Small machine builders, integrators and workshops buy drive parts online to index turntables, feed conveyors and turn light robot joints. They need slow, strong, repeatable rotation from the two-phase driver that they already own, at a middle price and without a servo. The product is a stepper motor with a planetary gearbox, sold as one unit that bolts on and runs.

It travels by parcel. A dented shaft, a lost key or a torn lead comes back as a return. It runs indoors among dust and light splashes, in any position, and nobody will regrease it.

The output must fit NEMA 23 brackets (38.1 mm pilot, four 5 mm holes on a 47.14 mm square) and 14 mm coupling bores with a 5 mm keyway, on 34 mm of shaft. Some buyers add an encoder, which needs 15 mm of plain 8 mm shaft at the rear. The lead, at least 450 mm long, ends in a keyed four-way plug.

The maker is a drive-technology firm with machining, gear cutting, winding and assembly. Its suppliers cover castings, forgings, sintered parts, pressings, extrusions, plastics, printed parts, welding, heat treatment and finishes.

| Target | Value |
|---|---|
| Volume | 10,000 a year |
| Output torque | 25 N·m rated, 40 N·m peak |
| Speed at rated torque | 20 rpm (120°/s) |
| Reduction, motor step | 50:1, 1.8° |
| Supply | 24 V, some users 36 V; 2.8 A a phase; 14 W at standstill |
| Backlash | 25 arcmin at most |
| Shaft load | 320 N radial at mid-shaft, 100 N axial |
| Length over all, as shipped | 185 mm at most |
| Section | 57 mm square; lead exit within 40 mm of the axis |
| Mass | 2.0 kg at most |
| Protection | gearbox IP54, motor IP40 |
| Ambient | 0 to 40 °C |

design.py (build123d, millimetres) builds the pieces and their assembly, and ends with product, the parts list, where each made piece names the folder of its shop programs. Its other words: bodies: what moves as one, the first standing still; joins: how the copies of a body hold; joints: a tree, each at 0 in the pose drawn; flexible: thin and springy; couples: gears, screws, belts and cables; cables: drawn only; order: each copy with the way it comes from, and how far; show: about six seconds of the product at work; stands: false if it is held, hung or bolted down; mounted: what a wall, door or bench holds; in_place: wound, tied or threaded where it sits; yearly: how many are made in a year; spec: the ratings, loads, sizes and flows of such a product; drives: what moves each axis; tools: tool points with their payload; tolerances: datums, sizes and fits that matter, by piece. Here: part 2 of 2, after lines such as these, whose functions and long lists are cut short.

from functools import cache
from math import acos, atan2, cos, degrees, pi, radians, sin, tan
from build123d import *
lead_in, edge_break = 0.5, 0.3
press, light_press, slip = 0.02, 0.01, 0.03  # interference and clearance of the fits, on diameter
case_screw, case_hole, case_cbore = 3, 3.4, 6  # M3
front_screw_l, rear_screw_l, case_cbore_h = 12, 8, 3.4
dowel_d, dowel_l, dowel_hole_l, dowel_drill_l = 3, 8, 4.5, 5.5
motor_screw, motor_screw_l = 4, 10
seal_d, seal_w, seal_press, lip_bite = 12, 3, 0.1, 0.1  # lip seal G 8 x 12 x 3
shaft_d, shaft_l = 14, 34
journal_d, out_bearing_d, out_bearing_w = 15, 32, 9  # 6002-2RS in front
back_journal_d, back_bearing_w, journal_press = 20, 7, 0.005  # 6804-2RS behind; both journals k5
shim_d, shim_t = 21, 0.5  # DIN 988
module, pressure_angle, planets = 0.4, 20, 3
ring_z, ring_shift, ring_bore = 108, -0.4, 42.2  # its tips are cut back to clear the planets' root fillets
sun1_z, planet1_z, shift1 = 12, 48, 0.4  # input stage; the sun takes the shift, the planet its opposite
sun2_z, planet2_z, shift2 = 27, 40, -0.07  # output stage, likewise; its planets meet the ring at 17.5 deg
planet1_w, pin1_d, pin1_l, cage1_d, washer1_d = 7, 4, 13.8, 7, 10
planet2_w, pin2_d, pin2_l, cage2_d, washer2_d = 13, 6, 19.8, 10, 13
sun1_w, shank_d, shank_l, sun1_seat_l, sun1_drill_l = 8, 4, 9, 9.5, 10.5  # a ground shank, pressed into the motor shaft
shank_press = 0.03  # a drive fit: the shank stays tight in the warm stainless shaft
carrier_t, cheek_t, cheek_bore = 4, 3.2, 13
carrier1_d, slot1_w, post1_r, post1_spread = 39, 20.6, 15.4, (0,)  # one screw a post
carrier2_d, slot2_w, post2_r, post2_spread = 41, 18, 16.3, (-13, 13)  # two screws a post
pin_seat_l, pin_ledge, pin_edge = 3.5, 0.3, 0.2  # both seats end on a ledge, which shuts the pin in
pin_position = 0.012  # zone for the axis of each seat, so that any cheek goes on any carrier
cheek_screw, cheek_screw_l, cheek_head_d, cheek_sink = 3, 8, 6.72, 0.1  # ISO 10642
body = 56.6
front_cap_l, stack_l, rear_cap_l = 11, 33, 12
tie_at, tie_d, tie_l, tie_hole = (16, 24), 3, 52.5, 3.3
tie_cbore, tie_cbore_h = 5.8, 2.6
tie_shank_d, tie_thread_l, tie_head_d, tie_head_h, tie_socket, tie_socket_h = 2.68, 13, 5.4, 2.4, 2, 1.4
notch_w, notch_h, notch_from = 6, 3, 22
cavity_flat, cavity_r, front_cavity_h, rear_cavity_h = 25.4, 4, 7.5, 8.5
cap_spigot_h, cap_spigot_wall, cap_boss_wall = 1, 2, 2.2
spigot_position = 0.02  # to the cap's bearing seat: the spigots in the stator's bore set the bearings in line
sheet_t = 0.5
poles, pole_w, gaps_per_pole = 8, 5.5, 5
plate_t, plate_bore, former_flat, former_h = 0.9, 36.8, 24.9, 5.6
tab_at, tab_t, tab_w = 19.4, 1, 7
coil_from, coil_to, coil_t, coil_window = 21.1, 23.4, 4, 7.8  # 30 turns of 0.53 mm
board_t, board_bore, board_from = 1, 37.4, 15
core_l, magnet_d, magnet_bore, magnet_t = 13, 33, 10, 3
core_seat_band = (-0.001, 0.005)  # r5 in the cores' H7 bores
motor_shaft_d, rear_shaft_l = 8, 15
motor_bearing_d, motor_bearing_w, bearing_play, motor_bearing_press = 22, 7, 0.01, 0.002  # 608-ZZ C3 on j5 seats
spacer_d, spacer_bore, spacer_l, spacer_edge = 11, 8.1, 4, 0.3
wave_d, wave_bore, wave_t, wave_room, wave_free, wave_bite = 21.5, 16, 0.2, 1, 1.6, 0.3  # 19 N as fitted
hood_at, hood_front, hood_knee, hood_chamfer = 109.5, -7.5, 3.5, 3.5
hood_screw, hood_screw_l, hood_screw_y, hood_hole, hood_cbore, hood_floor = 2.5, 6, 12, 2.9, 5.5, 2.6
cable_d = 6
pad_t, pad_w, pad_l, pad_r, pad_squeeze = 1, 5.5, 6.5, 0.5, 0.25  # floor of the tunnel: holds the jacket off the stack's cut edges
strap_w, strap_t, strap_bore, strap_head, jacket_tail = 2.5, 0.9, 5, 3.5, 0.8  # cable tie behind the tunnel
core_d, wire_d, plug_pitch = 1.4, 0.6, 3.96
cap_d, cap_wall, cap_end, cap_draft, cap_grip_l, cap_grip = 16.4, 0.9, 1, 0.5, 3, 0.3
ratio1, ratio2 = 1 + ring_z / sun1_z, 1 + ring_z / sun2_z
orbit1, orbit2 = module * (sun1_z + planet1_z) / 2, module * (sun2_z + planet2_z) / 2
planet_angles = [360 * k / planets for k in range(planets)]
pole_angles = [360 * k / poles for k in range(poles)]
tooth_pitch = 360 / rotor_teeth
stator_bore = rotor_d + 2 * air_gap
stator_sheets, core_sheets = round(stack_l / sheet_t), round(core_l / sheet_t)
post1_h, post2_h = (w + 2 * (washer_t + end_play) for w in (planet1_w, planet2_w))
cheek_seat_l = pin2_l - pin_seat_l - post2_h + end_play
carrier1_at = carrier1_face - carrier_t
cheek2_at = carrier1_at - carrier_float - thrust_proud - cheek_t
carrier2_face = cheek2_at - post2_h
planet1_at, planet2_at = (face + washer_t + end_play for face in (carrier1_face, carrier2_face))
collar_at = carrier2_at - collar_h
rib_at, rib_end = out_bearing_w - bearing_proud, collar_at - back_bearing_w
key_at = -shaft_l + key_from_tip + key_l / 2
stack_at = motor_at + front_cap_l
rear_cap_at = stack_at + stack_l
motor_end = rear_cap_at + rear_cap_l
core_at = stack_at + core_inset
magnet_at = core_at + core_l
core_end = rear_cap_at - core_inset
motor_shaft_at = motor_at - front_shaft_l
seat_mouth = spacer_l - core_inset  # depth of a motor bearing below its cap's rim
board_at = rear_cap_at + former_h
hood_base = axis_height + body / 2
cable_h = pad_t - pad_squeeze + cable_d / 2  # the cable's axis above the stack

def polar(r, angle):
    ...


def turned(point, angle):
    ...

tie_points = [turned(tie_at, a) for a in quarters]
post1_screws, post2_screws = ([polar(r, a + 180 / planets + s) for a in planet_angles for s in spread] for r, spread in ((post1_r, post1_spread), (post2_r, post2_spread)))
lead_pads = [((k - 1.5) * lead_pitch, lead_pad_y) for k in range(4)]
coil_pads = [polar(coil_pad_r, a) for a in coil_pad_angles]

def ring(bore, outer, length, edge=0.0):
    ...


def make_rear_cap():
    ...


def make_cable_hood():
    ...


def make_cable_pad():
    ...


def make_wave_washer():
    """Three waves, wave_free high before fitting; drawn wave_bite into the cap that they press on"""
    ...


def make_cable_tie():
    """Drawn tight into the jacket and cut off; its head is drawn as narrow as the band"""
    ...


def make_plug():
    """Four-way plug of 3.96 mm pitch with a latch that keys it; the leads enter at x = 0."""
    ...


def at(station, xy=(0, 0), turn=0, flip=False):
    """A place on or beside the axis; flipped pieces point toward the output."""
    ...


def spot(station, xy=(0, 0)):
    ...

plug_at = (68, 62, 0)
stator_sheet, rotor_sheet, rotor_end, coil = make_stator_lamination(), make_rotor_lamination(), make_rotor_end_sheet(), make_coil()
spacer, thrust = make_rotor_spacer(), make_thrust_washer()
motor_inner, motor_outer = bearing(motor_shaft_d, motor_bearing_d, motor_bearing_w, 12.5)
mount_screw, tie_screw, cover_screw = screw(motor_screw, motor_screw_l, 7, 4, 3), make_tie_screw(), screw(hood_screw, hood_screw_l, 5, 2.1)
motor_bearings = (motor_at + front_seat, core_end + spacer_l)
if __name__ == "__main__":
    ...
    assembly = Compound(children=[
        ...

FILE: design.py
        *[at(magnet_at - k * sheet_t, flip=True) * rotor_sheet for k in range(core_sheets - 1)],  # Rotor lamination
        at(magnet_at) * ring(magnet_bore, magnet_d, magnet_t, 0.2),  # Magnet-1
        *[at(magnet_at + magnet_t + k * sheet_t, turn=tooth_pitch / 2) * rotor_sheet for k in range(core_sheets - 1)],  # Rotor lamination
        *[place * rotor_end for place in (at(core_at + sheet_t, flip=True), at(core_end - sheet_t, turn=tooth_pitch / 2))],  # Rotor end sheet
        *[at(z) * spacer for z in (core_at - spacer_l, core_end)],  # Rotor spacer
        *[at(z) * motor_outer for z in motor_bearings],  # Motor bearing outer ring
        *[at(z) * motor_inner for z in motor_bearings],  # Motor bearing inner ring
        at(motor_bearings[1] + motor_bearing_w) * make_wave_washer(),  # Wave washer-1
        at(rear_cap_at) * make_rear_cap(),  # Rear cap-1
        *[at(motor_end - tie_cbore_h, p) * tie_screw for p in tie_points],  # Tie screw
        Pos(rear_cap_at - pad_l / 2, 0, hood_base) * make_cable_pad(),  # Cable pad-1
        at(rear_cap_at, (0, body / 2 + cable_h)) * make_cable_tie(),  # Cable tie-1
        Pos(hood_at, 0, hood_base) * make_cable_hood(),  # Cable hood-1
        *[Pos(hood_at, y, hood_base + hood_floor) * cover_screw for y in (-hood_screw_y, hood_screw_y)],  # Hood screw
        Pos(*plug_at) * make_plug(),  # Plug-1
    ])


# ---------------------------------------------------------------- product
def copies(name, first, last=None):
    """Copies 1 to first, or first to last."""
    return [f"{name}-{k}" for k in (range(first, last + 1) if last else range(1, first + 1))]


def made(name, material, finish, **more):
    return {name: {"folder": name.lower().replace(" ", "_"), "material": material, "finish": finish, **more}}


def put(names, way, travel):
    """A step along the axis: way 1 comes from the motor's end, -1 from the output's."""
    return {"put": [names] if isinstance(names, str) else names, "from": [way, 0, 0], "travel": travel}


along, down, up = [1, 0, 0], [0, 0, -1], [0, 0, 1]
stator_stack = copies("Stator lamination", stator_sheets - 1) + ["Stator end sheet-1"]
front_core = copies("Rotor lamination", core_sheets - 1) + ["Rotor end sheet-1"]
rear_core = copies("Rotor lamination", core_sheets, 2 * core_sheets - 2) + ["Rotor end sheet-2"]
cheek2_screws = copies("Cheek screw", len(post2_screws))
cheek1_screws = copies("Cheek screw", len(post2_screws) + 1, len(post2_screws + post1_screws))


def stacked(sheets, way):
    return [{"put": [sheets[0]]}, *[put(c, way, 3) for c in sheets[1:]]]


def planet_set(stage, travel, screws, thrust):
    """Each part drops onto a pin or into a recess that can be seen, and the cheek shuts the planets in."""
    return [put(copies(f"{stage} {name}", planets), 1, travel) for name in ("pin", "washer", "needle cage", "planet")] + [
        put(copies(f"{stage} washer", planets + 1, 2 * planets), 1, 5), put(f"{stage} cheek-1", 1, 5), put(screws, 1, 10), put(thrust, 1, 3)]


def pin_pattern(outer_d, post_face, orbit, seat_middle, journal=()):
    """Datum A is the face where cheek and posts meet, B and C are the journal and a pin seat, or two seats."""
    seats = [[*polar(orbit, a), seat_middle] for a in planet_angles]
    return {"datums": [[1 - outer_d / 2, 0, post_face], *journal, *seats][:3], "features": [{"at": p, "size": "H6", "position": pin_position} for p in seats]}


def cap_register(rim, way):
    """Datum A is the rim that lies on the stack, B the bearing seat; the cap's floor lies toward way."""
    seat = [(motor_bearing_d + bearing_play) / 2, 0, rim + way * (seat_mouth + motor_bearing_w / 2)]
    spigot = [(stator_bore - slip) / 2, 0, rim - way * (cap_spigot_h - edge_break) / 2]
    return {"datums": [[(cavity_flat + body / 2) / 2, 0, rim], seat], "features": [{"at": spigot, "size": "h7", "position": spigot_position}]}


# The cable, 500 long, bows up from the hood and lies in a loop behind the motor
cable_z, lying = hood_base + cable_h, cable_d / 2
jacket_start, jacket_end = rear_cap_at + strap_w + jacket_tail, plug_at[0] - 22
jacket = [([jacket_start, 0, cable_z], [-1, 0, 0]), ([100, 0, cable_z], [-1, 0, 0]), ([84, 0, 67.8], [-1, 0.05, 0.85]), ([66, 7, 80], [-1, 0.75, 0]),
          ([51, 21, 70], [-1, 1.1, -1.05]), ([36, 35, 52.5], [-0.6, 0.4, -1]), ([30, 39, 28], [0.1, 0, -1]), ([58, 38, lying], along),
          ([88, 38, lying], along), ([112, 62, lying], [0, 1, 0]), ([112, 118, lying], [0, 1, 0]), ([88, 142, lying], [-1, 0, 0]), ([45, 142, lying], [-1, 0, 0]),
          ([21, 118, lying], [0, -1, 0]), ([21, 81, lying], [0, -1, 0]), ([jacket_end - 5, plug_at[1], lying], along), ([jacket_end, plug_at[1], lying], along)]
lead_nets, core_colours = ("B+", "A+", "B-", "A-"), ("red", "black", "blue", "green")
in_jacket = (-2.1, -0.7, 0.7, 2.1)
pad_face = board_at + board_t + 1
cores = [[([jacket_start, y, cable_z], along), (spot(pad_face, pad), down)] for y, pad in zip(in_jacket, lead_pads)]
tails = [[([jacket_end, plug_at[1] + y, lying], along), ([plug_at[0] - 3, plug_at[1] + plug_pitch * (k - 1.5), lying], along), ([plug_at[0], plug_at[1] + plug_pitch * (k - 1.5), lying], along)] for k, y in enumerate(in_jacket)]


def round_the_stator(station, r, start, end):
    """Winding wire laid on a circle from one angle to another."""
    way = 1 if end > start else -1
    return [(spot(station, polar(r, a)), [0, *polar(way, a + 90)]) for a in (start, (start + end) / 2, end)]


turn_top = plate_t + coil_t + wire_d / 2
# Each phase's two ends leave their own coils sideways and come up through the board, to be soldered and cut off on top
coil_leads = [[(spot(board_at - 2.5, turned((coil_from - wire_d / 2, tab_w / 2 + 1.5), pole)), [0, *polar(1, pole + 126)]), (spot(board_at, pad), along), (spot(board_at + board_t, pad), along)]
              for pole, pad in zip(pole_angles, coil_pads)]
coil_links = [round_the_stator(stack_at - turn_top, coil_from + 0.8 + k % 2, 45 * k, 45 * k + 90) for k in range(2, poles)]


def cable(d, finish, points):
    return {"d": d, "finish": finish, "through": [["case", list(p), list(way)] for p, way in points]}


product = {
    "name": "NEMA 23 stepper motor with 50:1 planetary gearbox",
    "yearly": 10000,
    "pieces": {
        **made("Output flange", "aluminium 6061-T6", "#0e0e10 anodised aluminium"),
        **made("Ring housing", "alloy steel 42CrMo4", "#0e0e10 blackened steel"),  # tube as sold, at 30 HRC; the teeth's hard skin is induced, not nitrided
        **made("Input flange", "aluminium 6061-T6", "#0e0e10 anodised aluminium"),
        **made("Output shaft", "alloy steel 42CrMo4", "steel"),  # hardened and tempered to 32 HRC
        **made("First carrier", "alloy steel 42CrMo4", "steel"),  # bar as sold, at 30 HRC, like both cheeks
        **made("Input cheek", "alloy steel 42CrMo4", "steel"),
        **made("Output cheek", "alloy steel 42CrMo4", "steel"),
        **made("First sun", "case-hardening steel 16MnCr5", "steel"),
        **made("Second sun", "case-hardening steel 16MnCr5", "steel"),
        **made("Input planet", "case-hardening steel 16MnCr5", "steel"),
        **made("Output planet", "case-hardening steel 16MnCr5", "steel"),
        **made("Input washer", "case-hardening steel 16MnCr5", "steel"),
        **made("Output washer", "case-hardening steel 16MnCr5", "steel"),
        **made("Thrust washer", "phosphor bronze", "bronze"),  # the rear one is picked from strip 0.2 thinner or thicker where the first carrier's float asks for it
        **made("Shaft cap", "LDPE", "#6cb82e plastic", flexible=True),  # a soft sleeve that its ring holds on the shaft in transport; pulled off before use
        **made("Front cap", "aluminium A380", "#0e0e10 paint", threads=[{"male": False, "d": tie_d, "pitch": 0.5, "from": [*p, front_cap_l], "to": [*p, notch_h]} for p in tie_points]),
        **made("Rear cap", "aluminium A380", "#0e0e10 paint"),
        # Every sheet has its insulating coat
        **made("Stator lamination", "electrical steel M400-50A", "#0e0e10 paint"),
        **made("Stator end sheet", "electrical steel M400-50A", "#0e0e10 paint"),
        **made("Rotor lamination", "electrical steel M400-50A", "steel"),
        **made("Rotor end sheet", "electrical steel M400-50A", "steel"),
        **made("Front insulator", "PA6-GF30", "white plastic"),
        **made("Rear insulator", "PA6-GF30", "white plastic", set=True),
        **made("Connection board", "FR4", "green"),
        **made("Motor shaft", "stainless steel 303", "stainless steel"),
        **made("Rotor spacer", "stainless steel 303", "stainless steel"),
        **made("Tie screw", "bolt steel 23MnB4", "zinc steel", threads=[{"male": True, "d": tie_d, "pitch": 0.5, "from": [0, 0, -tie_l], "to": [0, 0, tie_thread_l - tie_l]}]),
        **made("Cable hood", "PA6-GF30", "#1b1c1f plastic"),
        **made("Cable pad", "rubber EPDM", "black rubber"),
        "Coil": {"bought": "enamelled copper winding wire 0.53 mm class B, coil of 30 turns, 2.8 A", "material": "copper", "finish": "copper", "grams": 5.8},
        "Magnet": {"bought": "NdFeB ring magnet 33 x 10 x 3 N35SH, magnetised axially", "material": "steel", "finish": "nickel", "grams": 17.5},
        "Output bearing outer ring": {"bought": "BEARING 6002"},  # 6002-2RS C3
        "Output bearing inner ring": {"bought": "BEARING 6002"},
        "Carrier bearing outer ring": {"bought": "BEARING 6804"},  # 6804-2RS C3
        "Carrier bearing inner ring": {"bought": "BEARING 6804"},
        "Motor bearing outer ring": {"bought": "BEARING 608"},  # 608-ZZ C3
        "Motor bearing inner ring": {"bought": "BEARING 608"},
        "Input needle cage": {"bought": "needle roller bearing cage K4x7x7", "material": "bearing steel 100Cr6", "finish": "steel", "grams": 0.5},
        "Output needle cage": {"bought": "needle roller bearing cage K6x10x13", "material": "bearing steel 100Cr6", "finish": "steel", "grams": 1.9},
        "Input pin": {"bought": "hardened and ground pin, needle roller DIN5402 4 x 13.8 G2, 60 HRC", "material": "bearing steel 100Cr6", "finish": "steel"},
        "Output pin": {"bought": "hardened and ground pin, needle roller DIN5402 6 x 19.8 G2, 60 HRC", "material": "bearing steel 100Cr6", "finish": "steel"},
        "Dowel": {"bought": f"ISO2338 {dowel_d}x{dowel_l}"},
        # All screws, the tie screws too, are set with medium-strength threadlocker
        "Front screw": {"bought": f"ISO4762 M{case_screw}x{front_screw_l}", "finish": "#1b1c1f blackened steel"},
        "Rear screw": {"bought": f"ISO4762 M{case_screw}x{rear_screw_l}", "finish": "#1b1c1f blackened steel"},
        "Cheek screw": {"bought": f"ISO10642 M{cheek_screw}x{cheek_screw_l}", "finish": "#1b1c1f blackened steel"},  # class 10.9
        "Motor screw": {"bought": f"ISO4762 M{motor_screw}x{motor_screw_l}", "finish": "#1b1c1f blackened steel"},
        "Hood screw": {"bought": f"ISO7045 M{hood_screw}x{hood_screw_l}", "finish": "#1b1c1f blackened steel"},
        "Shim": {"bought": f"shim ring DIN988 {journal_d}x{shim_d}x{shim_t}", "material": "spring steel", "finish": "steel"},  # picked to hold the two bearings preloaded, back to back, with 150 N
        "Shaft seal": {"bought": f"radial shaft lip seal G {motor_shaft_d}x{seal_d}x{seal_w} NBR", "material": "rubber NBR", "finish": "black rubber", "grams": 0.4},
        "Cable tie": {"bought": f"cable tie {strap_w} x 100, 80 N, heat-stabilised", "material": "PA6", "finish": "white plastic", "grams": 0.1},
        "Circlip": {"bought": "circlip DIN471 15x1", "material": "spring steel", "finish": "#1b1c1f blackened steel", "flexible": True},
        "Key": {"bought": "parallel key DIN6885 A 5x5x25", "material": "steel C45", "finish": "steel"},
        "Wave washer": {"bought": f"wave spring washer {wave_d} x {wave_bore} x {wave_t}, three waves, {wave_free} free", "material": "spring steel", "finish": "steel", "flexible": True},
        "Plug": {"bought": "4-pin keyed plug JST VHR-4N, 10 A", "material": "PA6", "finish": "white plastic", "grams": 2},  # PA66 with four crimped contacts
    },
    # Needle cages roll between pin and planet, and the washers turn loosely; each is listed with the body that it lies on
    "bodies": {
        "case": ["Output flange-1"],
        "output shaft": ["Output shaft-1", "Output cheek-1", *cheek2_screws, "Thrust washer-1", "Shim-1", "Circlip-1", "Key-1", "Shaft cap-1",
                         "Output bearing inner ring-1", "Carrier bearing inner ring-1", *copies("Output pin", planets), *copies("Output washer", 2 * planets)],
        **{f"output planet {k}": [f"Output planet-{k}", f"Output needle cage-{k}"] for k in (1, 2, 3)},
        "first carrier": ["First carrier-1", "Second sun-1", "Input cheek-1", *cheek1_screws, "Thrust washer-2", *copies("Input pin", planets), *copies("Input washer", 2 * planets)],
        **{f"input planet {k}": [f"Input planet-{k}", f"Input needle cage-{k}"] for k in (1, 2, 3)},
        "rotor": ["Motor shaft-1", "First sun-1", "Magnet-1", *front_core, *rear_core, *copies("Rotor spacer", 2), *copies("Motor bearing inner ring", 2)],
    },
    "joins": [
        *[[c, "Ring housing-1", "press"] for c in copies("Dowel", 4)],
        *[[c, "Output flange-1", "press"] for c in ("Output bearing outer ring-1", "Carrier bearing outer ring-1")],
        *[[c, "Output shaft-1", "press"] for c in ["Output bearing inner ring-1", "Carrier bearing inner ring-1", *copies("Output pin", planets), "Key-1", "Shaft cap-1"]],  # the key is tight in a P9 seat, drawn at size
        *[[c, f"{stage} cheek-1", "press"] for stage in ("Output", "Input") for c in copies(f"{stage} pin", planets)],
        ["Shaft seal-1", "Input flange-1", "press"],
        ["Circlip-1", "Output shaft-1", "snap"],
        *[[c, "First carrier-1", "press"] for c in copies("Input pin", planets) + ["Second sun-1"]],
        *[[c, "Motor shaft-1", "press"] for c in front_core + rear_core + copies("Motor bearing inner ring", 2) + ["First sun-1"]],  # the sun also has retaining compound
        ["Magnet-1", front_core[0], "glue"], ["Magnet-1", rear_core[0], "glue"],
        *[[a, b, "press"] for stack in (stator_stack, front_core, rear_core) for a, b in zip(stack, stack[1:])],  # half-sheared pegs, locked in the die and drawn without their interference
        *[[c, i, "tie"] for c in copies("Coil", poles) for i in ("Front insulator-1", "Rear insulator-1")],
        ["Rear insulator-1", "Connection board-1", "stake"],
        ["Cable pad-1", stator_stack[-round(pad_l / sheet_t / 2)], "glue"],  # its back has an acrylic adhesive for 150 C
    ],
    "joints": [
        {"name": "output", "type": "hinge", "on": "case", "moves": "output shaft", "at": spot(rib_at), "axis": along},
        *[{"name": f"output planet {k}", "type": "hinge", "on": "output shaft", "moves": f"output planet {k}", "at": spot(planet2_at + planet2_w / 2, polar(orbit2, a)), "axis": along} for k, a in enumerate(planet_angles, 1)],
        {"name": "first carrier", "type": "hinge", "on": "case", "moves": "first carrier", "at": spot(carrier1_at), "axis": along},
        *[{"name": f"input planet {k}", "type": "hinge", "on": "first carrier", "moves": f"input planet {k}", "at": spot(planet1_at + planet1_w / 2, polar(orbit1, a)), "axis": along} for k, a in enumerate(planet_angles, 1)],
        {"name": "rotor", "type": "hinge", "on": "case", "moves": "rotor", "at": spot(magnet_at), "axis": along},
    ],
    "couples": [
        *[{"follows": f"output planet {k}", "drive": "output", "ratio": -ring_z / planet2_z, "between": [f"Output planet-{k}", "Ring housing-1"]} for k in (1, 2, 3)],
        {"follows": "first carrier", "drive": "output planet 1", "ratio": -ratio2 * planet2_z / ring_z, "between": ["Second sun-1", "Output planet-1"]},
        *[{"follows": f"input planet {k}", "drive": "first carrier", "ratio": -ring_z / planet1_z, "between": [f"Input planet-{k}", "Ring housing-1"]} for k in (1, 2, 3)],
        {"follows": "rotor", "drive": "input planet 1", "ratio": -ratio1 * planet1_z / ring_z, "between": ["First sun-1", "Input planet-1"]},
    ],
    # The motor gives the output 57 N m at standstill, and about 27 at 20 rpm on 36 V; rated and peak are the gearbox's own, lower ratings.
    # A stall bends the output pins with 170 MPa and the teeth with 570, under half of what they bear once; an axis that runs against stops has its driver set to 1.9 A, which gives 40 N m.
    "drives": [{"joint": "output", "by": ["Coil-1", "Magnet-1"], "rated": 25, "peak": 40, "speed": 120, "brake": False}],
    "tools": [{"on": "Output shaft-1", "at": spot(key_at), "payload_kg": 32}],  # the 320 N that the shaft takes across its middle
    # Supply: an outside two-phase chopper driver on 24 to 36 V gives each phase 2.8 A; the host's stop button cuts that driver.
    # Phase A: black (+), coils 3, 5, 7, 1 in series, green (-). Phase B: red (+), coils 4, 6, 8, 2 in series, blue (-).
    # The coils of a phase are wound left and right in turn; 0.9 ohm a phase.
    # The four 0.5 mm2 cores run from the keyed plug through the jacket and the hood to J1 on the board. No brake, encoder or sensor.
    "cables": [
        cable(cable_d, "#1b1c1f rubber", jacket),  # matt PVC for 105 C
        *[cable(core_d, f"{colour} plastic", points) for leads in (cores, tails) for colour, points in zip(core_colours, leads)],
        *[cable(wire_d, "copper", points) for points in coil_leads + coil_links],
    ],
    # Listed one by one, the sheets leave the die as stacks. The stator's bore is honed as a stack, and the cores are reamed as stacks and ground on their shaft;
    # these cuts stand in each sheet's process
    # Both rams of the press carry two pins in line, which clock the cores.
    # The first sun is pressed in with the shaft's bare rear end on the anvil, once the cores are ground and the front bearing has passed the nose, which the shank swells.
    # The rear bearing then goes on against a sleeve that clears the sun and bears on the front bearing's inner ring.
    # The motor is built on its rear cap, with the wave washer lying in the seat; the cable is soldered to the board before the stator goes on
    # The carrier bearing drops into the warmed flange, and the output bearing is pressed in by both its rings.
    "order": [
        {"group": "stator", "steps": [
            *stacked(stator_stack, 1), put("Front insulator-1", -1, 20), put("Rear insulator-1", 1, 20),
            {"put": copies("Coil", poles), "in_place": "wound"},
            put("Connection board-1", 1, 5)]},
        {"group": "front core", "steps": stacked(front_core, -1)},
        {"group": "rear core", "steps": stacked(rear_core, 1)},
        {"group": "rotor", "steps": [
            {"put": ["Motor shaft-1"]}, put("@front core", -1, 40), put("Magnet-1", 1, 50), put("@rear core", 1, 45),
            put("Rotor spacer-1", -1, 25), put(["Motor bearing inner ring-1", "Motor bearing outer ring-1"], -1, 20), put("First sun-1", -1, 12),
            put("Rotor spacer-2", 1, 35), put(["Motor bearing inner ring-2", "Motor bearing outer ring-2"], 1, 30)]},
        {"group": "motor", "steps": [
            {"put": ["Rear cap-1"]}, put("Wave washer-1", -1, 14), put("@stator", -1, 15), put("@rotor", -1, 70), put("Front cap-1", -1, 33),
            put(copies("Tie screw", 4), 1, 56), {"put": ["Cable pad-1"], "from": up, "travel": 5}, {"put": ["Cable tie-1"], "in_place": "tied"},
            {"put": ["Cable hood-1"], "from": up, "travel": 10}, {"put": copies("Hood screw", 2), "from": up, "travel": 12}]},
        {"group": "output carrier", "steps": [
            {"put": ["Output shaft-1"]}, put(["Carrier bearing inner ring-1", "Carrier bearing outer ring-1"], -1, 56),
            *planet_set("Output", 20, cheek2_screws, "Thrust washer-1")]},
        {"group": "first carrier", "steps": [{"put": ["First carrier-1"]}, put("Second sun-1", -1, 8), *planet_set("Input", 14, cheek1_screws, "Thrust washer-2")]},
        {"group": "barrel", "steps": [{"put": ["Ring housing-1"]}, put(copies("Dowel", 2), -1, 8), put(copies("Dowel", 3, 4), 1, 8)]},
        {"group": "input flange", "steps": [{"put": ["Input flange-1"]}, put("Shaft seal-1", 1, 6)]},
        {"put": ["Output flange-1"]}, put("@output carrier", 1, 56),
        put(["Output bearing outer ring-1", "Output bearing inner ring-1"], -1, 44), put("Shim-1", -1, 36), put("Circlip-1", -1, 35),
        put("@barrel", 1, 38), put(copies("Front screw", 4), -1, 18), put("@first carrier", 1, 38),
        put("@input flange", 1, 10), put(copies("Rear screw", 4), 1, 14),
        put("@motor", 1, 20), put(copies("Motor screw", 4), 1, 62),
        {"put": ["Key-1"], "from": [0, -1, 0], "travel": 8}, put("Shaft cap-1", -1, 34),
        {"put": ["Plug-1"], "from": up, "travel": 10},
    ],
    "show": [{"move": {"output": 180}, "seconds": 2}, {"move": {"output": 90}, "seconds": 1.2}, {"move": {"output": 360}, "seconds": 2.8, "steady": True}],
    "spec": {"grams": 1550, "size": [motor_end + rear_shaft_l + shaft_l + cap_end, None, None], "volts": 24, "watts": 14,
             "mates": [["Output flange-1", "NEMA 23"]],
             "loads": [{"joint": "output", "newton_metres": 40}, {"on": "Output shaft-1", "newtons": 320, "way": down, "at": spot(key_at)},
                       {"on": "Output shaft-1", "newtons": 100, "way": along, "at": spot(-shaft_l)}]},
    "tolerances": {
        "First carrier": pin_pattern(carrier1_d, carrier_t + post1_h, orbit1, carrier_t - pin_seat_l / 2),
        "Input cheek": pin_pattern(carrier1_d, 0, orbit1, cheek_seat_l / 2),
        "Output shaft": pin_pattern(carrier2_d, cheek2_at, orbit2, carrier2_face - pin_seat_l / 2, [[(back_journal_d + journal_press) / 2, 0, collar_at - back_bearing_w / 2]]),
        "Output cheek": pin_pattern(carrier2_d, 0, orbit2, cheek_seat_l / 2),
        "Front cap": cap_register(front_cap_l, -1),
        "Rear cap": cap_register(0, 1),
        "First sun": {"features": [{"at": [(shank_d + shank_press) / 2, 0, shank_l / 2], "size": "h6"}]},
        "Motor shaft": {"features": [{"at": [shank_d / 2, 0, shank_l / 2], "size": "H7"},
                                     *[{"at": [(motor_shaft_d + press) / 2, 0, z - motor_shaft_at], "size": list(core_seat_band)} for z in (core_at + core_l / 2, core_end - core_l / 2)]]},
    },
    # The gear room is packed with lithium grease for life, and shut by the output bearings' seals, the lip seal and anaerobic sealant on both spigots.
    "stands": False, "mounted": ["Output flange-1"],
}
